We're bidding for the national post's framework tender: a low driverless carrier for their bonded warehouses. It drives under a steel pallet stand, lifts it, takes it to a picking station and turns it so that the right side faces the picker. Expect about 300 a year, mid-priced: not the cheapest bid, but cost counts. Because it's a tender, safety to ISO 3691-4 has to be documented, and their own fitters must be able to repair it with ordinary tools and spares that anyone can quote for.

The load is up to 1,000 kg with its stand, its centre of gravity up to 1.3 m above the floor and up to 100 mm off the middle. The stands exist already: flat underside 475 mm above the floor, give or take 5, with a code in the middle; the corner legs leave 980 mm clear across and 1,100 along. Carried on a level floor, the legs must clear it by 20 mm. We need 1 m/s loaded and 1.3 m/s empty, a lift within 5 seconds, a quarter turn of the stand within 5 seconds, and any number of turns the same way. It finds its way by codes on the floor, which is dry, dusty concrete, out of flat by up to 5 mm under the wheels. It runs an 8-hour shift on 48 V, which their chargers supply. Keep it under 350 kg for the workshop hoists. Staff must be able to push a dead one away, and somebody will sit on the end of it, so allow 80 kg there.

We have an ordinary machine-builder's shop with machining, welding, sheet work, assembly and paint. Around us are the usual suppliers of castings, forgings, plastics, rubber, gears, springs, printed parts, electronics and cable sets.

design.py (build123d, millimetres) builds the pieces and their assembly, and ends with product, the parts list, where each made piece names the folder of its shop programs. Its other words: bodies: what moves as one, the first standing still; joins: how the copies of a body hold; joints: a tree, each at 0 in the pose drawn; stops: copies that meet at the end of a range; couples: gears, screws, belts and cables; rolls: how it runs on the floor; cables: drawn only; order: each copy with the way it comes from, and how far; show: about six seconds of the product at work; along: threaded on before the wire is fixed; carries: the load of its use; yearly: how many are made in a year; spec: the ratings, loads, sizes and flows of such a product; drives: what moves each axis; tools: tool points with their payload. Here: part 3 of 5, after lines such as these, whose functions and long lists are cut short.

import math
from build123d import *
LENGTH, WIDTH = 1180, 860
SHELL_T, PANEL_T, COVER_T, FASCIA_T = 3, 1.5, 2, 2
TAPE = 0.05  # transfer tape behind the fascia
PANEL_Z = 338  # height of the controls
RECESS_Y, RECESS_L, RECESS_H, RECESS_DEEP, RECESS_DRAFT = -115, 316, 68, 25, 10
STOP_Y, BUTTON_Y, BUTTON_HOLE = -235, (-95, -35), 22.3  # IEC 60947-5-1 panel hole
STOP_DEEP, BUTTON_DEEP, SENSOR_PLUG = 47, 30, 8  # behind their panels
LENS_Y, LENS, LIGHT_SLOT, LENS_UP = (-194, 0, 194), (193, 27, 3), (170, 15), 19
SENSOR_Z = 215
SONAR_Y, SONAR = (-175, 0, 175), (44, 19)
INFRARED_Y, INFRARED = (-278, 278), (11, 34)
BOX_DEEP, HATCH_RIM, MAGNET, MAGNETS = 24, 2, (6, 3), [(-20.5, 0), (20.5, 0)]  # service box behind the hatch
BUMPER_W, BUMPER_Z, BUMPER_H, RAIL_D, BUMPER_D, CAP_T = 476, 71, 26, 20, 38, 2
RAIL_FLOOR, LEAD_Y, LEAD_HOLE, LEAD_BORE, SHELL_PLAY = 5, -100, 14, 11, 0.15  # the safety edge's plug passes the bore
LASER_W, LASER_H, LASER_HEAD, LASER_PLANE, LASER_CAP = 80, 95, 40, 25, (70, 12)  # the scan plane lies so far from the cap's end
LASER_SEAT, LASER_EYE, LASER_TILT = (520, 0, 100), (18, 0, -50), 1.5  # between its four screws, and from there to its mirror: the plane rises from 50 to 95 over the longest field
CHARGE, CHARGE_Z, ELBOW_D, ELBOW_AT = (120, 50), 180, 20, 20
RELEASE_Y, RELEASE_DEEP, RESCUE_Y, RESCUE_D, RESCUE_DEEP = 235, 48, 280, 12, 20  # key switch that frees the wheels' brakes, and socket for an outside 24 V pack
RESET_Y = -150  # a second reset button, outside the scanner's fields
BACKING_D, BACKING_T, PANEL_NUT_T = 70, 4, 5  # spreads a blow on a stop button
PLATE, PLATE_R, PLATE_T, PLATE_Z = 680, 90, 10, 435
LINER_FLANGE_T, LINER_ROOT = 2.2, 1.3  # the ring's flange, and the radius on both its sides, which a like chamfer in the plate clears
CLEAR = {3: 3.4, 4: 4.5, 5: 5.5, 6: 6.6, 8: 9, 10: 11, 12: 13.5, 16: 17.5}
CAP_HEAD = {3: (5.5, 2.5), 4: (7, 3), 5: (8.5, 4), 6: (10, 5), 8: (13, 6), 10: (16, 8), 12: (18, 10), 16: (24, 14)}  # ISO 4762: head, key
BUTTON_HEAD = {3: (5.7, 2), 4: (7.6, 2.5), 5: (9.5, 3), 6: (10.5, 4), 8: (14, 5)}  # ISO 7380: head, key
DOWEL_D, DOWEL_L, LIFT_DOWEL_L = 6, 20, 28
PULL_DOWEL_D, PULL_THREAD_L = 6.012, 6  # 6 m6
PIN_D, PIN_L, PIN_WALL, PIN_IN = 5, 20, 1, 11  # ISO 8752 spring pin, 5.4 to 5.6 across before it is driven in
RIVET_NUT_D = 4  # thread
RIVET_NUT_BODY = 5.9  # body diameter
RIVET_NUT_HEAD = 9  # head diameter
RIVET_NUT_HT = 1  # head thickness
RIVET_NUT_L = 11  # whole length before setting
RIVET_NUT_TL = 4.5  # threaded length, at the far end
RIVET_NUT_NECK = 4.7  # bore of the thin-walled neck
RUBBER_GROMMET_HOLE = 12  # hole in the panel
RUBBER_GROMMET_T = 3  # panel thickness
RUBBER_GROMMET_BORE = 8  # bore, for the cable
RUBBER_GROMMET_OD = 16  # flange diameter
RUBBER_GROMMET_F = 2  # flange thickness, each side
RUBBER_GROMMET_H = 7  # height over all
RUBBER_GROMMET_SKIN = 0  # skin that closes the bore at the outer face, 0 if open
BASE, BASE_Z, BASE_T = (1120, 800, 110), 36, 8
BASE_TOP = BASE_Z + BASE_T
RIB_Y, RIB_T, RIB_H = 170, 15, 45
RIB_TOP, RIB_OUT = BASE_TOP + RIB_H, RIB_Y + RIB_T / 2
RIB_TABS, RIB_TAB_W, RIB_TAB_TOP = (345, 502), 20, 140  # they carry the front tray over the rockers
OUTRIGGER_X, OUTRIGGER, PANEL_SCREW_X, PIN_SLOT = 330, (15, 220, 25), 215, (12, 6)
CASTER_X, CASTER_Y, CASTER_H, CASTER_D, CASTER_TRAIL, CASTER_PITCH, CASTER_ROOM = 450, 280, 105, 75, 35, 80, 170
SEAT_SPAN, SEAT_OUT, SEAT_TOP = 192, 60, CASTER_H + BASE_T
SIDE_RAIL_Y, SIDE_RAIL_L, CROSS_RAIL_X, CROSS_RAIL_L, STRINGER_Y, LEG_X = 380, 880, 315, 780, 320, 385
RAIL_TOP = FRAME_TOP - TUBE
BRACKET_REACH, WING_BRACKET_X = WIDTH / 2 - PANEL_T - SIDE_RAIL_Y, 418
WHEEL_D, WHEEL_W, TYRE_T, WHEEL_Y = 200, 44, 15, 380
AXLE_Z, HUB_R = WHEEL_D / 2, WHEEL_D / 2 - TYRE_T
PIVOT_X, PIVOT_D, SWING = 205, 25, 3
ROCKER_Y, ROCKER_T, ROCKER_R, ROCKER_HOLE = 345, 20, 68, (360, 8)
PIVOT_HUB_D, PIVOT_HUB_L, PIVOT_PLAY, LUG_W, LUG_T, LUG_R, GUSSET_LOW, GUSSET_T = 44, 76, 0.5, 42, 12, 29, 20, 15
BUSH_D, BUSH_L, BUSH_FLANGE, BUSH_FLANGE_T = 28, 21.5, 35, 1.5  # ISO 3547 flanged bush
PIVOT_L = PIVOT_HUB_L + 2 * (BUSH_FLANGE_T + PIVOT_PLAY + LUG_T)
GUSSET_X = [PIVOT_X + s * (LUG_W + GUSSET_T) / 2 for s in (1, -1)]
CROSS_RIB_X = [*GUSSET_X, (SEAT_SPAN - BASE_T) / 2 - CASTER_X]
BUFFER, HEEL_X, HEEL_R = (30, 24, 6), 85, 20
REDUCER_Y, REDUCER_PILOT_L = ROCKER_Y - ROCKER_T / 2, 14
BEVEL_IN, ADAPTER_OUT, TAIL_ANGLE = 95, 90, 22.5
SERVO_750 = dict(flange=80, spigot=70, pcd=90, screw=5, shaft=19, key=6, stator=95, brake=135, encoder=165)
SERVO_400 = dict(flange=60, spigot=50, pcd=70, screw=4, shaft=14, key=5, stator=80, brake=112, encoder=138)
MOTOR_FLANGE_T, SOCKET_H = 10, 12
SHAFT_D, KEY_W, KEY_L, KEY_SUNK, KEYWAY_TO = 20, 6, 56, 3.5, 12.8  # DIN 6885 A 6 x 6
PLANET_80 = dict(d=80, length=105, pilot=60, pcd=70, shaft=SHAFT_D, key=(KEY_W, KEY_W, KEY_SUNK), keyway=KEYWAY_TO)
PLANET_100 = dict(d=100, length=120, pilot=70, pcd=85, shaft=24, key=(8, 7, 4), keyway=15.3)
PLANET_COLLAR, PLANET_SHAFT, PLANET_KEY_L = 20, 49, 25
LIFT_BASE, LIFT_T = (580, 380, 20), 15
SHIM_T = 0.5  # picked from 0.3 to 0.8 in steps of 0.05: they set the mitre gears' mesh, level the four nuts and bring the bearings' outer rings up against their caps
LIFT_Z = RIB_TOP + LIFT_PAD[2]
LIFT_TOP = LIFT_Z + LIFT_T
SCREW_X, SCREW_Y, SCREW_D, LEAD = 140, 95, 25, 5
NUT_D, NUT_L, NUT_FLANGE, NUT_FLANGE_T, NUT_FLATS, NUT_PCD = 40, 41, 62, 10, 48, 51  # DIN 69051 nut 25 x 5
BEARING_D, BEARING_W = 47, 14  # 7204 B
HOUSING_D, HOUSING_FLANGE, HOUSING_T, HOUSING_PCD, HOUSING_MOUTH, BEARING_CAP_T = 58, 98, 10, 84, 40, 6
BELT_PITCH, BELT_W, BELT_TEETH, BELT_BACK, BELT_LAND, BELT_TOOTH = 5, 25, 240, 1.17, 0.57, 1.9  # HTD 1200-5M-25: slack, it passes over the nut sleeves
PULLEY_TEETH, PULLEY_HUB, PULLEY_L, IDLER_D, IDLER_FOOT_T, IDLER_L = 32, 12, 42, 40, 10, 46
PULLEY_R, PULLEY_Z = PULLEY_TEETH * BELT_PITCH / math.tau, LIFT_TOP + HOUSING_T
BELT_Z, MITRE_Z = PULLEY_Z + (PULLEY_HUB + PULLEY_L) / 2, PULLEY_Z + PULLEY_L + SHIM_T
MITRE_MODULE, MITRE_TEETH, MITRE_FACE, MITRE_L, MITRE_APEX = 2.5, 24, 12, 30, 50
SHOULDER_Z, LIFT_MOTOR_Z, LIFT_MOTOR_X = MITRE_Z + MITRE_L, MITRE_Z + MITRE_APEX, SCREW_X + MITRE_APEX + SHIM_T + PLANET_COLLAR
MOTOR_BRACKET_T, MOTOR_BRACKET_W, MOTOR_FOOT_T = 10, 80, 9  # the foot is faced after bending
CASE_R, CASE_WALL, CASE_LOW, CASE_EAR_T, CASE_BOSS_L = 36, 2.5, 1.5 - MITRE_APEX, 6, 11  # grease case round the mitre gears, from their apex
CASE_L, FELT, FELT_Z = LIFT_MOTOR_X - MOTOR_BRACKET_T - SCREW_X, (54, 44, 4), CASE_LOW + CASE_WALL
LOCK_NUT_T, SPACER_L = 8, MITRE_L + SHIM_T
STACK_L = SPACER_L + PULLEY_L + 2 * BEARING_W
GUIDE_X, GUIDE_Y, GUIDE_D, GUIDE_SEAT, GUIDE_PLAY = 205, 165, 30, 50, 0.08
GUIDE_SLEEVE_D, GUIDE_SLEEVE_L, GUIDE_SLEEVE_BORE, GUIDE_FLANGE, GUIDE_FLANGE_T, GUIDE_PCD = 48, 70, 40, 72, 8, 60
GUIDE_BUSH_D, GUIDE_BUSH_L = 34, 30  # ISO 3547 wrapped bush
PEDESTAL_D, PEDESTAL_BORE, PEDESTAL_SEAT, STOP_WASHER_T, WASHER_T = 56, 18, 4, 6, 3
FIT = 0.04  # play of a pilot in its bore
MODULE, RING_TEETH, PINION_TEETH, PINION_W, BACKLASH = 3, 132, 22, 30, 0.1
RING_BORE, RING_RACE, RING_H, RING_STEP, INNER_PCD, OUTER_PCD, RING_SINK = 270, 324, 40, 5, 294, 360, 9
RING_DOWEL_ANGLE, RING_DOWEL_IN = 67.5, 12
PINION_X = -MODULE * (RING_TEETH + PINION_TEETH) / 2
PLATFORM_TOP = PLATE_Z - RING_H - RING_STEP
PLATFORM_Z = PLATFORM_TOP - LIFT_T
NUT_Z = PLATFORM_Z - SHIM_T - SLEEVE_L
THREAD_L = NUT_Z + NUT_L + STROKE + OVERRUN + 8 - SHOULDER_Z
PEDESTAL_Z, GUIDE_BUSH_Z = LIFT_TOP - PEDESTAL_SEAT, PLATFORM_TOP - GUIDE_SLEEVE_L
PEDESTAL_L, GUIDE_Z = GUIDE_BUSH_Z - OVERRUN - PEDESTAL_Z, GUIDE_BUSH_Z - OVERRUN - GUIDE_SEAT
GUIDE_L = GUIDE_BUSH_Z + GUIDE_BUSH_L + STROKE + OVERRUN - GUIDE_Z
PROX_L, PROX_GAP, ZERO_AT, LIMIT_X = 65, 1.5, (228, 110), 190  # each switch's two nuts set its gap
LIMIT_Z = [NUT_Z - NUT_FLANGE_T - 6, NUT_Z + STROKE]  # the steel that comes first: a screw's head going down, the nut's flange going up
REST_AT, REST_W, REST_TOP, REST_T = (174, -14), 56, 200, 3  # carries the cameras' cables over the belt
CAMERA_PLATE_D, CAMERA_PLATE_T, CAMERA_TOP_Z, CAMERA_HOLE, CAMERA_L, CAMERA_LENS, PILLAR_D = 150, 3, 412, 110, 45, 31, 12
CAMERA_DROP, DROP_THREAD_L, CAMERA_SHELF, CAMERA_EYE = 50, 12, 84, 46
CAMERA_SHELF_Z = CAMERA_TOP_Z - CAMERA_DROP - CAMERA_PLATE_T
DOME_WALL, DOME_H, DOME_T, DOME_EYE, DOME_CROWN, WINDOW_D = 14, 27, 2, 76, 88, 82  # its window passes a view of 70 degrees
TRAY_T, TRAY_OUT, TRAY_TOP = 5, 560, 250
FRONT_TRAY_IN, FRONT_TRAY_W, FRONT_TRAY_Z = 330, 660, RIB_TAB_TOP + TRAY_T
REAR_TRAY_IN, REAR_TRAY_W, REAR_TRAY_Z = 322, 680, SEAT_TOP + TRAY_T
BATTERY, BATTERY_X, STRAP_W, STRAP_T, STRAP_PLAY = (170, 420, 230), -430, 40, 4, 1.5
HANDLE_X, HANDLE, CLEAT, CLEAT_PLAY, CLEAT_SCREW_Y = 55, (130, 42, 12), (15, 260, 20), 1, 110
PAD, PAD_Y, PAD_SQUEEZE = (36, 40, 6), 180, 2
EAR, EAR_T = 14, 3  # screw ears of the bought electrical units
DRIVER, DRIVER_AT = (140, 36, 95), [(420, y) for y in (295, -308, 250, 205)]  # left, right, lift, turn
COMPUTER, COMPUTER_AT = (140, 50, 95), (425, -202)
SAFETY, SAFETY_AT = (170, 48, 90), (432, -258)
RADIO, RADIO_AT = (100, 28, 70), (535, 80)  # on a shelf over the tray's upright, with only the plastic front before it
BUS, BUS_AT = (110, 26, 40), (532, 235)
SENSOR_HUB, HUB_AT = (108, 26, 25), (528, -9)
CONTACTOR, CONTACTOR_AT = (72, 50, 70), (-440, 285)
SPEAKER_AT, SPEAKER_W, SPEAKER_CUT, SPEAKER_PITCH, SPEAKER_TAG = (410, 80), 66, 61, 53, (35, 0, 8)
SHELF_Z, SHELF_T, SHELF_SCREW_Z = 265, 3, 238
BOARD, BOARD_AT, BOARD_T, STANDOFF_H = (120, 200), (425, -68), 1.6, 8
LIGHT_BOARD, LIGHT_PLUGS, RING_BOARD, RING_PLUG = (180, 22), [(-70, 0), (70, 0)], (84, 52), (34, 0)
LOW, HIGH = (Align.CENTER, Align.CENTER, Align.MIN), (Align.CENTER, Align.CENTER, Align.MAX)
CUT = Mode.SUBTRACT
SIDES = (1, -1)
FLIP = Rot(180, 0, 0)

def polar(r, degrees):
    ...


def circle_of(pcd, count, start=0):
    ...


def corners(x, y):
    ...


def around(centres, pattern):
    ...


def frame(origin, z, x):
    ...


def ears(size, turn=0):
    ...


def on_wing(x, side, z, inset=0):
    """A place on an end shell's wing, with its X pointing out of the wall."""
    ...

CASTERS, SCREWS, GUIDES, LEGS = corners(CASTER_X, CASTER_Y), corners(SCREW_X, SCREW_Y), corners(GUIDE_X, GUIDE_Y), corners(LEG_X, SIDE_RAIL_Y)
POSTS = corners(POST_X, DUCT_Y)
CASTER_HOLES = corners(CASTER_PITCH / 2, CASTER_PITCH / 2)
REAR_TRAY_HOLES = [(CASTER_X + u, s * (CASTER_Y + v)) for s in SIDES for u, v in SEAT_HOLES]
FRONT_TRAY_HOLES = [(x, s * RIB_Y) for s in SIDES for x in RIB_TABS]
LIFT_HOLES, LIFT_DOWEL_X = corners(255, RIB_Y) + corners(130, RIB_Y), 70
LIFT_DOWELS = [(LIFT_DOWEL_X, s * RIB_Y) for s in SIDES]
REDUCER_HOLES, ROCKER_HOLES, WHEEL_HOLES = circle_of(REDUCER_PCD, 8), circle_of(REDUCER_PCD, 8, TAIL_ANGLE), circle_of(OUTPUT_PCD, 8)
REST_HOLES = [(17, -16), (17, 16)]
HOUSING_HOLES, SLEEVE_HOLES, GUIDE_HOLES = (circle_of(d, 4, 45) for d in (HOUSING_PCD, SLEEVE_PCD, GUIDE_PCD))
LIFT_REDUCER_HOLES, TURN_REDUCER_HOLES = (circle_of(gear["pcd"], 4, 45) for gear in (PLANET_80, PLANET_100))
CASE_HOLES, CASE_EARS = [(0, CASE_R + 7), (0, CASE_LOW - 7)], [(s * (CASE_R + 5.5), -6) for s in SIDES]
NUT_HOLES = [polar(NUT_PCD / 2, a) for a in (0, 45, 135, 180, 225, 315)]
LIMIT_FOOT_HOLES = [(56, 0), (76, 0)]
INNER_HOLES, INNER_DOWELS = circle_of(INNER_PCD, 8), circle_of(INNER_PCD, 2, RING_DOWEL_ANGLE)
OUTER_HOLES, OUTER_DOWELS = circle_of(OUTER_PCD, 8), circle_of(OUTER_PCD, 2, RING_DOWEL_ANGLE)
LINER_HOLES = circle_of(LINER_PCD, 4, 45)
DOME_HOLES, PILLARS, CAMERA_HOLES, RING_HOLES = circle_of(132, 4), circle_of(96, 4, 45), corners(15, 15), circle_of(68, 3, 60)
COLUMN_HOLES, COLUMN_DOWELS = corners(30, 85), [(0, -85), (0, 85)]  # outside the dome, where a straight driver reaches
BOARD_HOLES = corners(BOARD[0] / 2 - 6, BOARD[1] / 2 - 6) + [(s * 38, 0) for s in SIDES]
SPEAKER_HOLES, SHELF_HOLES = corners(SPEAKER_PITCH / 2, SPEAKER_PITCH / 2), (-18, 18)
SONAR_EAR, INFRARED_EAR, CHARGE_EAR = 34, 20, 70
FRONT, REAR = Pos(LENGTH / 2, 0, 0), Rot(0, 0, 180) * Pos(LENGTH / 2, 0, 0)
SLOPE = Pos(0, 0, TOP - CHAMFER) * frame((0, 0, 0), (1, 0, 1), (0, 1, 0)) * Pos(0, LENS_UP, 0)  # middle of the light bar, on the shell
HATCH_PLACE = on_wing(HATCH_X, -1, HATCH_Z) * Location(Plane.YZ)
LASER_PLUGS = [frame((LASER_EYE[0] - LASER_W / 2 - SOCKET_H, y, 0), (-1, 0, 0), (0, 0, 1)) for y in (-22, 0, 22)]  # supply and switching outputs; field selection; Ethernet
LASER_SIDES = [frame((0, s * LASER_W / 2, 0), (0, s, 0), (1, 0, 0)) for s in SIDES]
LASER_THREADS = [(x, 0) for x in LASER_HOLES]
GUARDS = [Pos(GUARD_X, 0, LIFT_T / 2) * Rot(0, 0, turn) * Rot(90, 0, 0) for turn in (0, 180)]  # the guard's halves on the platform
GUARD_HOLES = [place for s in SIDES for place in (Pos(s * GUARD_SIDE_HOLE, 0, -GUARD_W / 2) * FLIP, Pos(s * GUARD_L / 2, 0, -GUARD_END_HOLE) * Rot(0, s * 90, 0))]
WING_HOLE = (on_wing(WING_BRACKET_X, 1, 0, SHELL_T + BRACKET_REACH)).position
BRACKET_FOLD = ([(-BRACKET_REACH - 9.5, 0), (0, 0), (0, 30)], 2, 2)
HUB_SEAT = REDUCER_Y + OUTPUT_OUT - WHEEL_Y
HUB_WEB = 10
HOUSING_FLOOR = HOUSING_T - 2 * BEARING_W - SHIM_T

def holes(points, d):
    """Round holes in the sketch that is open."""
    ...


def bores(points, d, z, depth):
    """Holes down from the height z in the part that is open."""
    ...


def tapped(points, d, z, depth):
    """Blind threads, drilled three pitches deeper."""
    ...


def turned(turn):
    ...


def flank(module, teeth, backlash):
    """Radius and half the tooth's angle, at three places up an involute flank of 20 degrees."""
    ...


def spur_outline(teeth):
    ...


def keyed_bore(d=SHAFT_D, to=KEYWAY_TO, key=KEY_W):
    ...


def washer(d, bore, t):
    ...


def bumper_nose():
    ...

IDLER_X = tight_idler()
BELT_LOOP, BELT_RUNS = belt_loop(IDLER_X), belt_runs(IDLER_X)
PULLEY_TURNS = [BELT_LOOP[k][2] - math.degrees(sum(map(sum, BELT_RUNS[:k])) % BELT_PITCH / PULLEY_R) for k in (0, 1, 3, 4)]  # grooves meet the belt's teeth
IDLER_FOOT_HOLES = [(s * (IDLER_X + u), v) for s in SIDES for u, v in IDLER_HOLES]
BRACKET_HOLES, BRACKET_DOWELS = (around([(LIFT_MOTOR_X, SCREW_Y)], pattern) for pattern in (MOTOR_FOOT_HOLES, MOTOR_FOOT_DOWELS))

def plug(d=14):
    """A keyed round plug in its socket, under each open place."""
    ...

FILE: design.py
def make_reducer_shaft(gear):
    r, (width, height, sunk) = gear["shaft"] / 2, gear["key"]
    with BuildPart() as part:
        Cylinder(r, PLANET_SHAFT, align=LOW)
        chamfer(part.edges().sort_by(Axis.Z)[-1], 0.5)
        with Locations((0, 0, -5)):
            Cylinder(r + 2.5, PLANET_COLLAR + 5, align=LOW)
            Cylinder(gear["pilot"] / 2 - 5, 40, align=HIGH)  # planet carrier
        with Locations((r - sunk + height / 2, 0, PLANET_COLLAR + 2)):
            Box(height, width, PLANET_KEY_L, align=LOW)
        bores([(0, 0)], 6, PLANET_SHAFT, 16)
        bores([(0, 0)], 12.2, -24.9, 21)  # room for the sun
    return part.part


def make_pivot_bush():
    with BuildPart() as part:
        Cylinder(BUSH_D / 2, BUSH_L - BUSH_FLANGE_T, align=HIGH)
        chamfer(part.edges().sort_by(Axis.Z)[0], 0.5)
        Cylinder(BUSH_FLANGE / 2, BUSH_FLANGE_T, align=LOW)
        Hole(PIVOT_D / 2)
    return part.part


def make_guide_bush():
    return washer(GUIDE_BUSH_D, GUIDE_D - FIT + GUIDE_PLAY, GUIDE_BUSH_L)


def make_felt_ring():
    return washer(*FELT)


def make_caster_plate():
    with BuildPart() as part:
        with BuildSketch():
            RectangleRounded(CASTER_PITCH + 20, CASTER_PITCH + 20, 10)
            holes(CASTER_HOLES, CLEAR[8])
        extrude(amount=-5)
        Cylinder(38, 12, align=HIGH)  # upper race
        Cylinder(10, 25, align=HIGH)  # king pin
        with Locations((0, 0, -24.1)):
            Cylinder(14, 3, align=HIGH)
    return part.part


def make_caster_fork():
    axle = (-CASTER_TRAIL, CASTER_D / 2 - CASTER_H)
    with BuildPart() as part:
        with Locations((0, 0, -12.1)):
            Cylinder(38, 11.9, align=HIGH)
        with BuildSketch(Plane.XZ) as web:
            Polygon((-36, -20), (axle[0] - 14, axle[1] - 14), (axle[0] + 14, axle[1] - 14), (32, -20), align=None)
            fillet(web.vertices().group_by(Axis.Y)[0], 10)
        extrude(amount=6, both=True)
        bores([(0, 0)], 20.1, 0, 25)
        bores([(0, 0)], 30, -24, 4)
        with Locations(Pos(axle[0], 0, axle[1]) * Rot(90, 0, 0)):
            Cylinder(7.5, 66)
            with Locations((0, 0, 31.5), (0, 0, -31.5)):
                Cylinder(11, 3)
    return part.part


def make_caster_wheel():
    with BuildPart() as part:
        with Locations((0, 0, 6.2)):
            Cylinder(CASTER_D / 2, 27, align=LOW)
        fillet(part.edges().filter_by(GeomType.CIRCLE), 4)
        Hole(7.55)
        bores([(0, 0)], 50, 34, 4.1)
    return part.part


def make_ball_screw():
    with BuildPart() as part:
        Cylinder(SCREW_D / 2, THREAD_L, align=LOW)
        Cylinder(SHAFT_D / 2, STACK_L + LOCK_NUT_T + 2, align=HIGH)
        ends = part.edges().filter_by(GeomType.CIRCLE).sort_by(Axis.Z)
        chamfer([ends[0], ends[-1]], 1)
        with BuildSketch(Plane.YZ.offset(SHAFT_D / 2 - KEY_SUNK)):
            with Locations((0, -(SPACER_L + PULLEY_L) / 2)):
                SlotOverall(KEY_L, KEY_W, rotation=90)
        extrude(amount=KEY_W, mode=CUT)
    return part.part


def make_ball_nut():
    with BuildPart() as part:
        Cylinder((NUT_D - FIT) / 2, NUT_L, align=LOW)
        chamfer(part.edges().sort_by(Axis.Z)[-1], 0.8)
        with BuildSketch():
            Circle(NUT_FLANGE / 2)
            Rectangle(NUT_FLANGE, NUT_FLATS, mode=Mode.INTERSECT)
            holes(NUT_HOLES, CLEAR[6])
        extrude(amount=-NUT_FLANGE_T)
        Hole(SCREW_D / 2 + 0.2)
    return part.part


def make_key():
    with BuildPart() as part:
        with BuildSketch(Plane.YZ):
            SlotOverall(KEY_L, KEY_W, rotation=90)
        extrude(amount=KEY_W)
    return part.part


def make_bearing_outer():
    with BuildPart() as part:
        Cylinder(BEARING_D / 2, BEARING_W, align=LOW)
        chamfer(part.edges().filter_by(GeomType.CIRCLE), 0.6)
        Hole(18.5)
        bores([(0, 0)], 40.06, BEARING_W - 3.97, BEARING_W - 7.94)  # raceway
    return part.part


def make_bearing_inner():
    with BuildPart() as part:
        Cylinder(15, BEARING_W, align=LOW)
        with Locations((0, 0, BEARING_W / 2)):  # balls and cage
            Cylinder(20, BEARING_W - 8)
        Hole(SHAFT_D / 2)
    return part.part


def make_lock_nut():
    with BuildPart() as part:
        with BuildSketch():
            Circle(16)
            Circle(SHAFT_D / 2, mode=CUT)
            with PolarLocations(16, 4):
                Rectangle(4, 4, mode=CUT)
        extrude(amount=-LOCK_NUT_T)
    return part.part


def make_pulley():
    tip = PULLEY_R - BELT_LAND
    with BuildPart() as part:
        Cylinder(14.5, PULLEY_HUB, align=LOW)
        with BuildSketch(Plane.XY.offset(PULLEY_HUB)):
            Circle(tip)
            with PolarLocations(tip, PULLEY_TEETH):
                SlotOverall(4.4, 3.3, mode=CUT)
        extrude(amount=PULLEY_L - PULLEY_HUB)
        with Locations((0, 0, PULLEY_HUB), (0, 0, PULLEY_L - 1.5)):
            Cylinder(tip + 3, 1.5, align=LOW)
        extrude(keyed_bore(), amount=PULLEY_L, mode=CUT)
    return part.part


def belt_point(s, out):
    """The point that lies s along the belt and so far outside its pitch line."""
    s %= BELT_TEETH * BELT_PITCH
    for (centre, r, a, b), (wrap, run) in zip(BELT_LOOP, BELT_RUNS):
        if s < wrap:
            return centre + polar(r + out, a + math.degrees(s / r))
        if s < wrap + run:
            return centre + polar(r + out, b) + polar(s - wrap, b + 90)
        s -= wrap + run

def make_belt():
    tooth = [(-1.5, 0), (-0.6, BELT_TOOTH), (0.6, BELT_TOOTH), (1.5, 0)]
    wraps = [[centre + polar(r + BELT_BACK, angle) for angle in (a, (a + b) / 2, b)] for centre, r, a, b in BELT_LOOP]
    with BuildPart() as part:
        with BuildSketch():
            with BuildLine():
                for wrap, following in zip(wraps, wraps[1:] + wraps[:1]):
                    ThreePointArc(*wrap)
                    Line(wrap[-1], following[0])
            make_face()
            Polygon(*[belt_point(k * BELT_PITCH + u, -BELT_LAND - h) for k in range(BELT_TEETH) for u, h in tooth], align=None, mode=CUT)
        extrude(amount=BELT_W / 2, both=True)
    return part.part


def make_idler_core():
    with BuildPart() as part:
        Cylinder(8.5, IDLER_L, align=LOW)
        Cylinder(12, PULLEY_HUB - 0.1, align=LOW)
        with Locations((0, 0, IDLER_L)):
            Cylinder(12, IDLER_L - PULLEY_L - 0.1, align=HIGH)
        Hole(4.1)
    return part.part


def make_idler_roller():
    return washer(IDLER_D, 17.06, PULLEY_L - PULLEY_HUB)


def make_mitre_gear():
    pitch_r = MITRE_MODULE * MITRE_TEETH / 2
    cone = pitch_r * math.sqrt(2)
    toe, root = 1 - MITRE_FACE / cone, 1.25 * MITRE_MODULE / math.sqrt(2)
    side = [(x - cone, y) for x, y in (polar(r, a) for r, a in flank(MITRE_MODULE, MITRE_TEETH * math.sqrt(2), 0.15))]
    with BuildPart() as tooth:
        for size in (1, toe):
            with BuildSketch(Plane((pitch_r * size, 0, MITRE_APEX - pitch_r * size), x_dir=(1, 0, 1), z_dir=(-1, 0, 1))):
                left, right = ([(x * size, s * y * size) for x, y in side] for s in SIDES)
                with BuildLine():
                    ThreePointArc(*right)
                    Line(right[-1], left[-1])
                    ThreePointArc(*left[::-1])
                    Polyline(left[0], (-2 * MITRE_MODULE * size, 0), right[0])
                make_face()
        loft(ruled=True)
    heel = (pitch_r - root, pitch_r + root)
    with BuildPart() as part:
        with BuildSketch(Plane.XZ):
            rim = [(heel[0] * size, MITRE_APEX - heel[1] * size) for size in (1.01, toe - 0.01)]
            Polygon((0, 0), (22, 0), (22, 11), *rim, (16, rim[1][1]), (16, MITRE_L), (0, MITRE_L), align=None)
        revolve(axis=Axis.Z)
        with PolarLocations(0, MITRE_TEETH):
            add(tooth.part)
        extrude(keyed_bore(), amount=MITRE_L, mode=CUT)
    return part.part


def make_slewing_inner():
    with BuildPart() as part:
        Cylinder(RING_RACE / 2 - 2, RING_H, align=LOW)
        with Locations((0, 0, (RING_H + RING_STEP) / 2)):  # row of balls
            Cylinder(RING_RACE / 2 + 7, 14)
        Hole(RING_BORE / 2)
        with Locations(*[(x, y, RING_H) for x, y in INNER_HOLES]):
            CounterBoreHole(CLEAR[8] / 2, 7.5, RING_SINK)
        bores(INNER_DOWELS, DOWEL_D, RING_DOWEL_IN, RING_DOWEL_IN)
    return part.part


def make_slewing_gear():
    with BuildPart() as part:
        extrude(spur_outline(RING_TEETH), amount=RING_H, dir=(0, 0, 1))
        Hole(RING_RACE / 2 + 2)
        with Locations((0, 0, (RING_H - RING_STEP) / 2)):  # raceway
            Cylinder(RING_RACE / 2 + 7.05, 14.1, mode=CUT)
        bores(OUTER_HOLES, 8, RING_H, 20)
        bores(OUTER_DOWELS, DOWEL_D, RING_H, RING_DOWEL_IN)
    return part.part


# ======== Bought controls, sensors and electrics


def make_stop_body():
    with BuildPart() as part:
        Cylinder(15, 8, align=LOW)
        fillet(part.edges().sort_by(Axis.Z)[-1], 1.2)
        Cylinder(11, 13, align=HIGH)
    return part.part


def make_stop_head():
    with BuildPart() as part:
        with Locations((0, 0, 14)):
            Cylinder(23, 14, align=LOW)
        fillet(part.edges().sort_by(Axis.Z)[-1], 7)
        fillet(part.edges().sort_by(Axis.Z)[0], 1.5)
        with Locations((0, 0, 8)):
            Cylinder(9, 6, align=LOW)
    return part.part


def make_stop_contacts():
    with BuildPart() as part:
        with BuildSketch(Plane.XY.offset(-13)):
            RectangleRounded(30, 30, 2)
        extrude(amount=-6)
        with Locations((0, 0, -19)):
            Box(20, 38, STOP_DEEP - 19, align=HIGH)
    return part.part


def make_push_button():
    with BuildPart() as part:
        Cylinder(10, 8, align=LOW)
        fillet(part.edges().sort_by(Axis.Z)[-1], 2)
        Cylinder(12.5, 2.5, align=LOW)
        Cylinder(11, BUTTON_DEEP, align=HIGH)
    return part.part


def make_release_switch():
    with BuildPart() as part:
        Cylinder(15, 9, align=LOW)
        fillet(part.edges().sort_by(Axis.Z)[-1], 1.5)
        Cylinder(11, 16, align=HIGH)
        Cylinder(10, RELEASE_DEEP, align=HIGH)
        with Locations((0, 0, 9)):  # keyhole
            Box(2, 8, 6, align=HIGH, mode=CUT)
    return part.part


def make_rescue_socket():
    with BuildPart() as part:
        Cylinder(RESCUE_D / 2 + 2, 3, align=LOW)
        Cylinder(RESCUE_D / 2, RESCUE_DEEP, align=HIGH)
        bores([(0, 0)], 8, 3, 9)
    return part.part


def make_panel_nut(d, flats, t):
    with BuildPart() as part:
        with BuildSketch():
            RegularPolygon(flats / 2, 6, major_radius=False)
            Circle(d / 2, mode=CUT)
        extrude(amount=t)
    return part.part


def make_proximity_switch():
    with BuildPart() as part:
        Cylinder(6, PROX_L, align=LOW)
        chamfer(part.edges().filter_by(GeomType.CIRCLE), 0.6)
    return part.part


def make_safety_edge():
    barb = [(RAIL_D, 5.8), (RAIL_D - 3, 5.8), (RAIL_D - 3, 7), (RAIL_D - 7, 4.5)]  # the foot clips into the rail from the front
    with BuildPart() as part:
        with BuildSketch():
            add(bumper_nose())
            Polygon(*barb, *[(x, -y) for x, y in barb[::-1]], align=None)
        extrude(amount=BUMPER_W / 2, both=True)
    return part.part


def sensor_case(ear, width, height):
    """Ears, case and plug of a unit on a tray's upright, in the part that is open."""
    with BuildSketch() as flange:
        RectangleRounded(2 * ear + 12, height, 4)
        holes([(-ear, 0), (ear, 0)], CLEAR[4])
    extrude(flange.sketch, amount=EAR_T)
    Box(width, height, 22, align=LOW)
    Cylinder(6, SENSOR_PLUG, align=HIGH)


SENSOR_OUT = LENGTH / 2 - TRAY_OUT - 0.5
CONTACTS = [Pos(s * CHARGE[0] / 4, 0, SENSOR_OUT) for s in SIDES]


def make_sonar():
    with BuildPart() as part:
        sensor_case(SONAR_EAR, 54, 26)
        with BuildSketch():
            SlotOverall(SONAR[0] - 1.5, SONAR[1] - 1.5)
        extrude(amount=SENSOR_OUT)
        bores([(-12, 0), (12, 0)], 13, SENSOR_OUT, 1)  # sender and receiver
    return part.part


def make_infrared_sensor():
    with BuildPart() as part:
        sensor_case(INFRARED_EAR, 24, 40)
        with BuildSketch():
            RectangleRounded(INFRARED[0] - 1.5, INFRARED[1] - 1.5, 3)
        extrude(amount=SENSOR_OUT)
    return part.part


def make_charging_block():
    with BuildPart() as part:
        sensor_case(CHARGE_EAR, CHARGE[0] - 20, CHARGE[1])
        with BuildSketch():
            RectangleRounded(*CHARGE, 6)
        extrude(amount=SENSOR_OUT)
        Cylinder(ELBOW_D / 2, ELBOW_AT + 8, align=HIGH)  # angled plug
        with Locations(*CONTACTS):
            add(make_charging_contact(), mode=CUT)
    return part.part


def make_charging_contact():
    with BuildPart() as part:
        with BuildSketch():
            RectangleRounded(40, 34, 4)
        extrude(amount=3, both=True)
        with Locations((0, 0, -3)):  # rim, buried in the block
            Box(46, 40, 1.5, align=HIGH)
    return part.part


def make_laser_scanner():
    cap_d, cap_h = LASER_CAP
    with BuildPart() as part:
        with Locations(Vector(LASER_EYE) - (0, 0, LASER_PLANE)):
            with Locations((0, 0, LASER_HEAD)):
                Box(LASER_W, LASER_W, LASER_H - LASER_HEAD, align=LOW)
            fillet(part.edges().filter_by(Axis.Z), 2)
            Cone(cap_d / 2 - 3, LASER_W / 2 - 2, LASER_HEAD, align=LOW)  # window
            Cylinder(cap_d / 2, cap_h, align=LOW)
        chamfer(part.edges().sort_by(Axis.Z)[0], 1)
        with Locations(*LASER_PLUGS):
            plug()
        with Locations(*LASER_SIDES):
            bores(LASER_THREADS, 5, 0, 9)
    return part.part


def make_camera():
    with BuildPart() as part:
        with BuildSketch():
            RectangleRounded(40, 40, 4)
        extrude(amount=-CAMERA_L)
        Cylinder(11, CAMERA_LENS, align=LOW)
        bores([(0, 0)], 16, CAMERA_LENS, 2)
        with Locations(Pos(0, 0, -CAMERA_L - SOCKET_H) * FLIP):
            plug()
        bores(CAMERA_HOLES, 3, 0, 7)
    return part.part


def sockets(size, count, rows=1):
    """Where the cables leave the plugs on top of a unit."""
    return [(size[0] * ((k + 0.5) / count - 0.5), size[1] * ((row + 0.5) / rows - 0.5), size[2] + SOCKET_H) for row in range(rows) for k in range(count)]


def make_unit(size, count, rows=1, fins=0):  # driver, computer, safety controller, radio, converter, contactor, precharge unit, fuse holder, bus block or sensor hub
    length, width, height = size
    with BuildPart() as part:
        with BuildSketch():
            RectangleRounded(length + 2 * EAR, width - 8, 3)
            holes(ears(size), CLEAR[4])
        extrude(amount=EAR_T + 0.5)
        with BuildSketch():
            RectangleRounded(length, width, 3)
            if fins:
                with Locations((0, width / 2)), GridLocations(12, 0, fins, 1):
                    Rectangle(7, 12, mode=CUT)
        extrude(amount=height)
        with Locations(*sockets(size, count, rows)):
            plug()
    return part.part


BATTERY_PLUGS = {name: (x, y, BATTERY[2] + SOCKET_H) for name, (x, y) in dict(plus=(35, 180), minus=(62, 140), charge=(-50, 110), control=(35, -140), data=(62, -180)).items()}


def make_battery():
    with BuildPart() as part:
        Box(*BATTERY, align=LOW)
        fillet(part.edges().filter_by(Axis.Z) + part.edges().group_by(Axis.Z)[-1], 8)
        with Locations((0, 0, BATTERY[2])):  # seat of the strap
            Box(STRAP_W + STRAP_PLAY, BATTERY[1], PAD[2], align=HIGH, mode=CUT)
        with Locations(*BATTERY_PLUGS.values()):
            plug(20)
        length, height, bar = HANDLE
        with BuildSketch(*[Plane.YZ.offset(s * HANDLE_X) for s in SIDES]):
            with Locations((0, BATTERY[2])):
                RectangleRounded(length, 2 * height, bar + 6)
                RectangleRounded(length - 2 * bar, 2 * (height - bar), 6, mode=CUT)
        extrude(amount=bar / 2, both=True)
    return part.part


def make_strap_pad():  # at its free height
    with BuildPart() as part:
        Box(*PAD, align=LOW)
    return part.part


def make_speaker():
    with BuildPart() as part:
        with BuildSketch():
            RectangleRounded(SPEAKER_W, SPEAKER_W, 6)
            holes(SPEAKER_HOLES, CLEAR[4])
        extrude(amount=EAR_T)
        with Locations(SPEAKER_TAG):  # two-pole socket
            Box(8, 12, SPEAKER_TAG[2], align=HIGH)
        Cone(18, SPEAKER_CUT / 2 - 0.5, 19, align=HIGH)
        with Locations((0, 0, -19)):
            Cylinder(22.5, 14, align=HIGH)
        with Locations((0, 0, EAR_T)):
            Cone(8, 28, 14, align=HIGH, mode=CUT)
    return part.part


# ======== Circuit boards


def make_control_board():
    with BuildPart() as part:
        with BuildSketch():
            Rectangle(*BOARD)
            holes(BOARD_HOLES, 3.2)
        extrude(amount=BOARD_T)
    return part.part


def make_light_board():
    with BuildPart() as part:
        Box(*LIGHT_BOARD, BOARD_T, align=LOW)
    return part.part


def make_ring_board():
    with BuildPart() as part:
        with BuildSketch():
            Circle(RING_BOARD[0] / 2)
            Circle(RING_BOARD[1] / 2, mode=CUT)
            holes(RING_HOLES, 3.2)
        extrude(amount=BOARD_T)
    return part.part


# ======== Fasteners


def shank_and_socket(d, length, key, top, deep):
    with BuildSketch(Plane.XY.offset(top)) as socket:
        RegularPolygon(key / 2, 6, major_radius=False)
    revolve(turned([(0, -length, 0), (d / 2, -length, min(0.12 * d, 0.6)), (d / 2, 0, 0), (0, 0, 0)]), Axis.Z)
    extrude(socket.sketch, amount=-deep, mode=CUT)


def make_cap_screw(d, length):
    head, key = CAP_HEAD[d]
    with BuildPart() as part:
        Cylinder(head / 2, d, align=LOW)
        shank_and_socket(d, length, key, d, d / 2)
    return part.part


def make_button_screw(d, length):
    head, key = BUTTON_HEAD[d]
    with BuildPart() as part:
        Cylinder(head / 2, 0.55 * d, align=LOW)
        fillet(part.edges().sort_by(Axis.Z)[-1], 0.45 * d)
        shank_and_socket(d, length, key, 0.55 * d, d / 3)
    return part.part


def make_countersunk_screw(d, length):
    with BuildPart() as part:
        Cone(d / 2, 1.12 * d, 0.62 * d, align=HIGH)
        shank_and_socket(d, length, BUTTON_HEAD[d][1], 0, 0.4 * d)
    return part.part


def make_tapping_screw(d, length):
    with BuildPart() as part:
        Cylinder(0.95 * d, 0.7 * d, align=LOW)
        fillet(part.edges().sort_by(Axis.Z)[-1], 0.4 * d)
        shank_and_socket(d, length, 3, 0.7 * d, 0.4 * d)
    return part.part


def make_set_screw(d, length):
    with BuildPart() as part:
        shank_and_socket(d, length, d / 2, 0, d / 2)
    return part.part


def make_dowel(length=DOWEL_L, d=DOWEL_D):
    with BuildPart() as part:
        Cylinder(d / 2, length, align=LOW)
        chamfer(part.edges().filter_by(GeomType.CIRCLE), 0.5)
    return part.part


def make_pull_dowel():  # ISO 8735: an M4 screw draws it out of its blind hole
    with BuildPart() as part:
        add(make_dowel(d=PULL_DOWEL_D))
        tapped([(0, 0)], 4, DOWEL_L, PULL_THREAD_L)
    return part.part


def make_spring_pin():
    with BuildPart() as part:
        Cylinder(PIN_D / 2, PIN_L, align=HIGH)
        chamfer(part.edges().filter_by(GeomType.CIRCLE), PIN_WALL / 2)
        Hole(PIN_D / 2 - PIN_WALL)
        with Locations((0, -PIN_D / 2)):
            Box(0.6, PIN_D, PIN_L, align=HIGH, mode=CUT)
    return part.part


def make_rivet_nut_nut():
    with BuildPart() as nut:
        Cylinder(RIVET_NUT_HEAD / 2, RIVET_NUT_HT, align=(Align.CENTER, Align.CENTER, Align.MIN))
        Cylinder(RIVET_NUT_BODY / 2, RIVET_NUT_L - RIVET_NUT_HT, align=(Align.CENTER, Align.CENTER, Align.MAX))
        chamfer(nut.faces().sort_by(Axis.Z)[0].edges(), 0.4)
        with Locations((0, 0, (RIVET_NUT_HT - RIVET_NUT_L) / 2 - 0.3)):
            with PolarLocations(RIVET_NUT_BODY / 2, 24):  # straight knurl
                Box(0.3, 0.06 * RIVET_NUT_BODY, RIVET_NUT_L - RIVET_NUT_HT - 0.6, mode=Mode.SUBTRACT)
        Cylinder(RIVET_NUT_D / 2, 3 * RIVET_NUT_L, mode=Mode.SUBTRACT)
        with Locations((0, 0, RIVET_NUT_HT - RIVET_NUT_L + RIVET_NUT_TL)):  # the neck that folds
            Cylinder(RIVET_NUT_NECK / 2, RIVET_NUT_L, align=(Align.CENTER, Align.CENTER, Align.MIN), mode=Mode.SUBTRACT)
    return nut.part


def make_rubber_grommet_grommet():
    with BuildPart() as grommet:
        with Locations((0, 0, RUBBER_GROMMET_F / 2), (0, 0, -RUBBER_GROMMET_T - RUBBER_GROMMET_F / 2)):
            Cylinder(RUBBER_GROMMET_OD / 2, RUBBER_GROMMET_F)
        fillet(grommet.edges(), 0.4 * RUBBER_GROMMET_F)
        with Locations((0, 0, -RUBBER_GROMMET_T / 2)):
            Cylinder(RUBBER_GROMMET_HOLE / 2, RUBBER_GROMMET_T)  # the groove that the panel sits in
        with Locations((0, 0, RUBBER_GROMMET_F - RUBBER_GROMMET_SKIN)):
            Cylinder(RUBBER_GROMMET_BORE / 2, RUBBER_GROMMET_H - RUBBER_GROMMET_SKIN, align=(Align.CENTER, Align.CENTER, Align.MAX), mode=Mode.SUBTRACT)
        rims = grommet.edges().filter_by(GeomType.CIRCLE).filter_by(lambda e: abs(e.radius - RUBBER_GROMMET_BORE / 2) < 0.01).sort_by(Axis.Z)
        fillet(rims[:1] if RUBBER_GROMMET_SKIN else rims, 0.2 * RUBBER_GROMMET_F)
    return grommet.part


def make_cable_bush():
    with BuildPart() as part:
        Cylinder(LEAD_HOLE / 2, RAIL_FLOOR, align=HIGH)
        Cylinder(LEAD_HOLE / 2 + 1, 1.5, align=LOW)
        Hole(LEAD_BORE / 2)
    return part.part


def make_magnet():
    with BuildPart() as part:
        Cylinder(MAGNET[0] / 2, MAGNET[1], align=LOW)
    return part.part


def make_standoff(d, flats, height, thread):
    with BuildPart() as part:
        with BuildSketch():
            RegularPolygon(flats / 2, 6, major_radius=False)
        extrude(amount=height)
        Cylinder(d / 2, thread, align=HIGH)
        bores([(0, 0)], d, height, thread)
    return part.part


# ======== Where the copies stand


def spots(points, z):
    return [Pos(x, y, z) for x, y in points]


def under(points, z):
    return [Pos(x, y, z) * FLIP for x, y in points]


def on(parents, places):
    return [parent * place for parent in parents for place in places]


def up(parents, z):
    return on(parents, [Pos(0, 0, z)])


HOME, QUARTER, HALF_TURN = Pos(0, 0, 0), Rot(0, 0, 90), Rot(0, 0, 180)
ENDS, OUTWARD = [FRONT, REAR], Location(Plane.YZ)
TAIL = Vector(-1, 0, 0).rotate(Axis.Y, TAIL_ANGLE)
WHEEL_REDUCERS = [frame((0, s * REDUCER_Y, AXLE_Z), (0, s, 0), TAIL) for s in SIDES]
WHEELS = up(WHEEL_REDUCERS, WHEEL_Y - REDUCER_Y)
ROCKERS = [Pos(0, s * ROCKER_Y, AXLE_Z) * Rot(90, 0, 0) for s in SIDES]
PIVOTS = on(ROCKERS, [Pos(PIVOT_X, 0)])
PIVOT_ENDS = on(PIVOTS, [FLIP, HOME])  # looking left, looking right
LIFT_REDUCER = frame((LIFT_MOTOR_X, SCREW_Y, LIFT_MOTOR_Z), (-1, 0, 0), (0, 0, 1))
LIFT_SHAFT = LIFT_REDUCER * Rot(0, 0, 180 / MITRE_TEETH - PULLEY_TURNS[0])
TURN_REDUCER = Pos(PINION_X, 0, PLATFORM_Z) * QUARTER
TURN_SHAFT = Pos(PINION_X, 0, PLATFORM_Z) * Rot(0, 0, 180 / PINION_TEETH)
SHAFT_ENDS = up([LIFT_SHAFT], PLANET_COLLAR + SPACER_L) + up([TURN_SHAFT], PLANET_COLLAR + PINION_W) + up(PIVOT_ENDS, PIVOT_L / 2)
BIG_MOTORS = [frame(Vector(0, s * (REDUCER_Y - BEVEL_IN), AXLE_Z) + TAIL * ADAPTER_OUT, -TAIL, TAIL.rotate(Axis.Y, 90)) for s in SIDES] + up([LIFT_REDUCER], -PLANET_80["length"])
TURN_MOTORS = up([TURN_REDUCER], -PLANET_100["length"])
SPINDLES = [Pos(x, y, 0) * Rot(0, 0, turn) for (x, y), turn in zip(SCREWS, PULLEY_TURNS)]
BEARINGS = on(SPINDLES, [Pos(0, 0, PULLEY_Z - k * BEARING_W) for k in (1, 2)])
IDLER_FEET = [turn * Pos(IDLER_X, 0, LIFT_TOP) for turn in (HOME, HALF_TURN)]
APEX = Pos(SCREW_X, SCREW_Y, LIFT_MOTOR_Z)
CAMERAS = [Pos(0, 0, LIFT_TOP + CAMERA_PLATE_T) * FLIP, Pos(0, 0, CAMERA_SHELF_Z)]
COLUMN_ENDS = [CAMERAS[0], Pos(0, 0, CAMERA_TOP_Z)]
RING_BOARDS = up(COLUMN_ENDS, CAMERA_PLATE_T + STANDOFF_H)
CONTROL_BOARD = Pos(*BOARD_AT, FRONT_TRAY_Z + STANDOFF_H)
LENSES = on([FRONT * SLOPE], [Pos(y, 0, 0) for y in LENS_Y])
RECESS_FLOOR = Pos(LENGTH / 2 + TAPE + FASCIA_T - RECESS_DEEP, 0, PANEL_Z) * OUTWARD
STOPS = [RECESS_FLOOR * Pos(STOP_Y, 0), REAR * OUTWARD * Pos(STOP_Y, PANEL_Z)]
BACKINGS = [stop * Pos(0, 0, -wall - BACKING_T) for stop, wall in zip(STOPS, (FASCIA_T, SHELL_T))]
BUTTONS = [RECESS_FLOOR * Pos(y, 0) for y in BUTTON_Y] + up([HATCH_PLACE], -BOX_DEEP) + [REAR * OUTWARD * Pos(RESET_Y, PANEL_Z)]
RELEASE, RESCUE = (REAR * OUTWARD * Pos(y, PANEL_Z) for y in (RELEASE_Y, RESCUE_Y))
SENSOR_FACE, CHARGE_FACE = Pos(TRAY_OUT, 0, SENSOR_Z) * OUTWARD, HALF_TURN * Pos(TRAY_OUT, 0, CHARGE_Z) * OUTWARD
BUMPERS = on(ENDS, [Pos(SHELL_PLAY, 0, BUMPER_Z) * Rot(90, 0, 0)])
LIMITS = [frame((LIMIT_X, -SCREW_Y, z), (-1, 0, 0), (0, 0, 1)) for z in LIMIT_Z]
PROXES = up(LIMITS, LIMIT_X - SCREW_X - NUT_FLANGE / 2 - PROX_GAP - PROX_L) + spots([ZERO_AT], PLATE_Z - PROX_GAP - PROX_L)
BRACKET_TOP = RAIL_TOP + RIVET_NUT_HT + BRACKET_FOLD[1]
SIDE_PANELS = [Rot(0, 0, s * 90) * Pos(WIDTH / 2, 0, 0) for s in SIDES]
PANEL_BRACKETS = on(SIDE_PANELS, [Pos(-PANEL_T, s * PANEL_SCREW_X, BRACKET_TOP) * FLIP for s in SIDES])
PIN_BRACKETS = on(SIDE_PANELS, [Pos(-PANEL_T, s * OUTRIGGER_X, BASE_TOP + OUTRIGGER[2]) for s in SIDES])
WING_BRACKETS = on([HOME, HALF_TURN], [on_wing(WING_BRACKET_X, s, BRACKET_TOP, SHELL_T) * FLIP for s in SIDES])
WING_HOLES = [(e * WING_HOLE.X, s * WING_HOLE.Y) for e in SIDES for s in SIDES]
PANEL_HOLES = corners(PANEL_SCREW_X, SIDE_RAIL_Y)
LASER, RADIO_SHELF = Pos(LASER_SEAT) * Rot(0, -LASER_TILT, 0), Pos(TRAY_OUT - TRAY_T, RADIO_AT[1], SHELF_Z)
SHELF_SCREWS = [frame((-SHELF_T, y, SHELF_SCREW_Z - SHELF_Z), (-1, 0, 0), (0, 1, 0)) for y in SHELF_HOLES]

AT = {
    "Base plate": [Pos(0, 0, BASE_Z)],
    "Long rib": [Pos(0, s * RIB_Y, BASE_TOP) * Rot(90, 0, 0) for s in SIDES],
    "Cross rib": [Pos(x, 0, BASE_TOP + RIB_H / 2) for x in CROSS_RIB_X],
    "Lift pad": spots(LIFT_HOLES, RIB_TOP),
    "Outrigger": [turn * Pos(s * OUTRIGGER_X, RIB_OUT + OUTRIGGER[1] / 2, BASE_TOP + OUTRIGGER[2] / 2) for turn in (HOME, HALF_TURN) for s in SIDES],
    "Pivot gusset": [Pos(x, s * RIB_OUT, BASE_TOP) * Rot(0, 0, s * 90) * Rot(90, 0, 0) for s in SIDES for x in GUSSET_X],
    "Pivot lug": on(PIVOTS, [Pos(0, 0, s * (LUG_T - PIVOT_L) / 2) for s in SIDES]),
    "Caster seat": [Pos(-CASTER_X, s * CASTER_Y, SEAT_TOP) * turn for s, turn in zip(SIDES, (HOME, HALF_TURN))],
    "Caster plate": spots(CASTERS, CASTER_H),
    "Caster fork": spots(CASTERS, CASTER_H),
    "Caster wheel": on(spots(CASTERS, CASTER_D / 2), [Pos(-CASTER_TRAIL, 0, 0) * Rot(s * 90, 0, 0) for s in SIDES]),
    "Caster screw": under(around(CASTERS, CASTER_HOLES), CASTER_H - 5),
    "Support post": spots(POSTS, BASE_TOP),
    "Post screw": under(POSTS, BASE_Z),
    "Buffer": spots([(PIVOT_X + end * HEEL_X, s * ROCKER_Y) for s in SIDES for end in SIDES], BASE_TOP),
    "Rocker": ROCKERS,
    "Rocker hub": up(PIVOTS, -PIVOT_HUB_L / 2),
    "Caster pad": [Pos(CASTER_X, s * CASTER_Y, CASTER_H) for s in SIDES],
    "Pivot bush": up(PIVOT_ENDS, PIVOT_HUB_L / 2),
    "Pivot pin": up(PIVOTS, -PIVOT_L / 2),
    "Wheel reducer": WHEEL_REDUCERS,
    "Wheel reducer flange": WHEEL_REDUCERS,
    "Wheel reducer input": BIG_MOTORS[:2],
    "Wheel reducer screw": on(WHEEL_REDUCERS, spots(REDUCER_HOLES, ROCKER_T)),
    "Wheel hub": WHEELS,
    "Tyre": WHEELS,
    "Wheel screw": on(WHEELS, spots(WHEEL_HOLES, HUB_SEAT + HUB_WEB)),
    "Motor stator": BIG_MOTORS,
    "Motor rotor": BIG_MOTORS,
    "Motor brake": BIG_MOTORS,
    "Motor encoder": BIG_MOTORS,
    "Motor screw": on(BIG_MOTORS, under(circle_of(SERVO_750["pcd"], 4, 45), -MOTOR_FLANGE_T)),
    "Lift base": [Pos(0, 0, LIFT_Z)],
    "Lift dowel": spots(LIFT_DOWELS, RIB_TOP - DOWEL_L / 2),
    "Lift base screw": spots(LIFT_HOLES, LIFT_TOP),
    "Ball screw": up(SPINDLES, SHOULDER_Z),
    "Ball nut": spots(SCREWS, NUT_Z),
    "Ball nut screw": under(around(SCREWS, NUT_HOLES), NUT_Z - NUT_FLANGE_T),
    "Nut sleeve": spots(SCREWS, NUT_Z),
    "Sleeve shim": spots(SCREWS, PLATFORM_Z - SHIM_T),
    "Key": on(SPINDLES, [Pos(SHAFT_D / 2 - KEY_SUNK, 0, (SHOULDER_Z + PULLEY_Z) / 2)]),
    "Mitre gear": up(SPINDLES[:1], MITRE_Z) + up([LIFT_SHAFT], PLANET_COLLAR + SHIM_T),
    "Gear shim": up(SPINDLES[:1], MITRE_Z - SHIM_T) + up([LIFT_SHAFT], PLANET_COLLAR),
    "Felt ring": up([APEX], FELT_Z),
    "Gear case": [APEX],
    "Gear case screw": on([APEX * OUTWARD], under(CASE_HOLES, CASE_L - EAR_T)),
    "Gear case cap": [APEX],
    "Case cap screw": on([APEX * OUTWARD], under(CASE_EARS, -CASE_EAR_T)),
    "Screw spacer": up(SPINDLES[1:], SHOULDER_Z - SPACER_L),
    "Pulley": up(SPINDLES, PULLEY_Z),
    "Bearing inner ring": BEARINGS,
    "Bearing outer ring": BEARINGS,
    "Lock nut": up(SPINDLES, SHOULDER_Z - STACK_L),
    "Bearing housing": spots(SCREWS, LIFT_TOP),
    "Bearing shim": spots(SCREWS, LIFT_TOP + HOUSING_FLOOR),
    "Bearing cap": spots(SCREWS, PULLEY_Z),

    "Housing screw": spots(around(SCREWS, HOUSING_HOLES), PULLEY_Z + BEARING_CAP_T),
    "Timing belt": [Pos(0, 0, BELT_Z)],
    "Idler foot": IDLER_FEET,
    "Idler core": up(IDLER_FEET, IDLER_FOOT_T),
    "Idler roller": up(IDLER_FEET, IDLER_FOOT_T + PULLEY_HUB),
    "Idler screw": up(IDLER_FEET, IDLER_FOOT_T + IDLER_L),
    "Idler foot screw": spots(IDLER_FOOT_HOLES, LIFT_TOP + IDLER_FOOT_T),
    "Motor bracket": [Pos(LIFT_MOTOR_X, SCREW_Y, LIFT_TOP)],
    "Bracket dowel": spots(BRACKET_DOWELS, LIFT_TOP - DOWEL_L / 2),
    "Motor bracket screw": spots(BRACKET_HOLES, LIFT_TOP + MOTOR_FOOT_T),
    "Lift reducer": [LIFT_REDUCER],
    "Lift reducer shaft": [LIFT_SHAFT],
    "Lift reducer input": BIG_MOTORS[2:],
    "Lift reducer screw": on([LIFT_REDUCER], spots(LIFT_REDUCER_HOLES, MOTOR_BRACKET_T)),
    "End washer": SHAFT_ENDS,
    "End screw": up(SHAFT_ENDS, WASHER_T),
    "Guide pedestal": spots(GUIDES, PEDESTAL_Z),
    "Guide post": spots(GUIDES, GUIDE_Z),
    "Guide post screw": under(GUIDES, LIFT_Z),
    "Stop washer": spots(GUIDES, GUIDE_Z + GUIDE_L),
    "Stop washer screw": spots(GUIDES, GUIDE_Z + GUIDE_L + STOP_WASHER_T),
    "Platform": [Pos(0, 0, PLATFORM_Z)],
    "Sleeve screw": spots(around(SCREWS, SLEEVE_HOLES), PLATFORM_TOP - 7),
    "Guide sleeve": spots(GUIDES, PLATFORM_TOP),
    "Guide bush": spots(GUIDES, GUIDE_BUSH_Z),
    "Guide bush screw": spots(around(GUIDES, GUIDE_HOLES), PLATFORM_TOP + GUIDE_FLANGE_T),
    "Slewing inner ring": [Pos(0, 0, PLATFORM_TOP)],
    "Slewing gear ring": [Pos(0, 0, PLATFORM_TOP + RING_STEP)],
    "Ring dowel": spots(INNER_DOWELS, PLATFORM_TOP + RING_DOWEL_IN - DOWEL_L),
    "Ring screw": spots(INNER_HOLES, PLATFORM_TOP + RING_H - RING_SINK),
    "Turn reducer": [TURN_REDUCER],
    "Turn reducer shaft": [TURN_SHAFT],
    "Turn reducer input": TURN_MOTORS,
    "Turn reducer screw": on([TURN_REDUCER], spots(TURN_REDUCER_HOLES, LIFT_T)),
    "Turn motor stator": TURN_MOTORS,
    "Turn motor rotor": TURN_MOTORS,
    "Turn motor brake": TURN_MOTORS,
    "Turn motor encoder": TURN_MOTORS,
    "Turn motor screw": on(TURN_MOTORS, under(circle_of(SERVO_400["pcd"], 4, 45), -MOTOR_FLANGE_T)),
    "Pinion": up([TURN_SHAFT], PLANET_COLLAR),
    "Lift guard": on([Pos(0, 0, PLATFORM_Z)], GUARDS),
    "Guard screw": on([Pos(0, 0, PLATFORM_Z)], on(GUARDS, GUARD_HOLES)),
    "Lifting plate": [Pos(0, 0, PLATE_Z)],
    "Plate dowel": spots(OUTER_DOWELS, PLATE_Z - RING_DOWEL_IN),
    "Plate screw": spots(OUTER_HOLES, PLATE_Z + PLATE_T - 0.24),
    "Plate mat": [Pos(0, 0, PLATE_Z + PLATE_T)],
    "Mat plug": spots(OUTER_HOLES, PLATE_Z + PLATE_T),
    "Opening ring": [Pos(0, 0, PLATE_Z)],
    "Opening ring screw": under(LINER_HOLES, PLATE_Z - LINER_FLANGE_T),
    "Zero flag screw": under([ZERO_AT], PLATE_Z),
    "Limit bracket": [Pos(LIMIT_X, -SCREW_Y, LIFT_TOP)],
    "Limit bracket screw": spots(around([(LIMIT_X, -SCREW_Y)], LIMIT_FOOT_HOLES), LIFT_TOP + BASE_T),
    "Proximity switch": PROXES,
    "Switch nut": on(LIMITS, [HOME, Pos(0, 0, -BASE_T) * FLIP]) + spots([ZERO_AT], PLATFORM_TOP) + under([ZERO_AT], PLATFORM_Z),
    "Column foot": CAMERAS[:1],
    "Column dowel": spots(COLUMN_DOWELS, LIFT_TOP - DOWEL_L / 2),
    "Camera plate": COLUMN_ENDS[1:],
    "Camera shelf": CAMERAS[1:],
    "Shelf standoff": spots(PILLARS, CAMERA_TOP_Z - CAMERA_DROP),
    "Camera": CAMERAS,
    "Grommet": on(COLUMN_ENDS, spots([RING_PLUG], CAMERA_PLATE_T)),
    "Camera screw": on(CAMERAS, spots(CAMERA_HOLES, CAMERA_PLATE_T)),
    "Camera pillar": spots(PILLARS, LIFT_TOP + CAMERA_PLATE_T),
    "Pillar screw": on(COLUMN_ENDS, spots(PILLARS, CAMERA_PLATE_T)),
    "Column screw": spots(COLUMN_HOLES, LIFT_TOP + CAMERA_PLATE_T),
    "Cable rest": spots([REST_AT], LIFT_TOP),
    "Cable rest screw": spots(around([REST_AT], REST_HOLES), LIFT_TOP + REST_T),
    "Ring board": RING_BOARDS,
    "Camera dome": up(COLUMN_ENDS[1:], CAMERA_PLATE_T),
    "Camera window": up(COLUMN_ENDS[1:], CAMERA_PLATE_T + DOME_H - DOME_T),
    "Dome screw": under(DOME_HOLES, CAMERA_TOP_Z),
    "Control board": [CONTROL_BOARD],
    "Standoff": on(RING_BOARDS, spots(RING_HOLES, -STANDOFF_H)) + on([CONTROL_BOARD], spots(BOARD_HOLES, -STANDOFF_H)),
    "Board screw": on(RING_BOARDS, spots(RING_HOLES, BOARD_T)) + on([CONTROL_BOARD], spots(BOARD_HOLES, BOARD_T)),
    "Front tray": [Pos(TRAY_OUT, 0, RIB_TAB_TOP)],
    "Rear tray": [HALF_TURN * Pos(TRAY_OUT, 0, SEAT_TOP)],
    "Tray screw": spots(FRONT_TRAY_HOLES, FRONT_TRAY_Z) + on([HALF_TURN], spots(REAR_TRAY_HOLES, REAR_TRAY_Z)),
    "Servo driver": spots(DRIVER_AT, FRONT_TRAY_Z),
    "Navigation computer": spots([COMPUTER_AT], FRONT_TRAY_Z),
    "Safety controller": spots([SAFETY_AT], FRONT_TRAY_Z),
    "Radio bracket": [RADIO_SHELF],
    "Radio bracket screw": on([RADIO_SHELF], SHELF_SCREWS),
    "Radio": [Pos(*RADIO_AT, SHELF_Z) * QUARTER],
    "Radio screw": spots(around([RADIO_AT], ears(RADIO, 90)), SHELF_Z + EAR_T + 0.5),
    "Bus block": [Pos(*BUS_AT, FRONT_TRAY_Z) * QUARTER],
    "Sensor hub": [Pos(*HUB_AT, FRONT_TRAY_Z) * QUARTER],
    "Contactor": spots([CONTACTOR_AT], REAR_TRAY_Z),
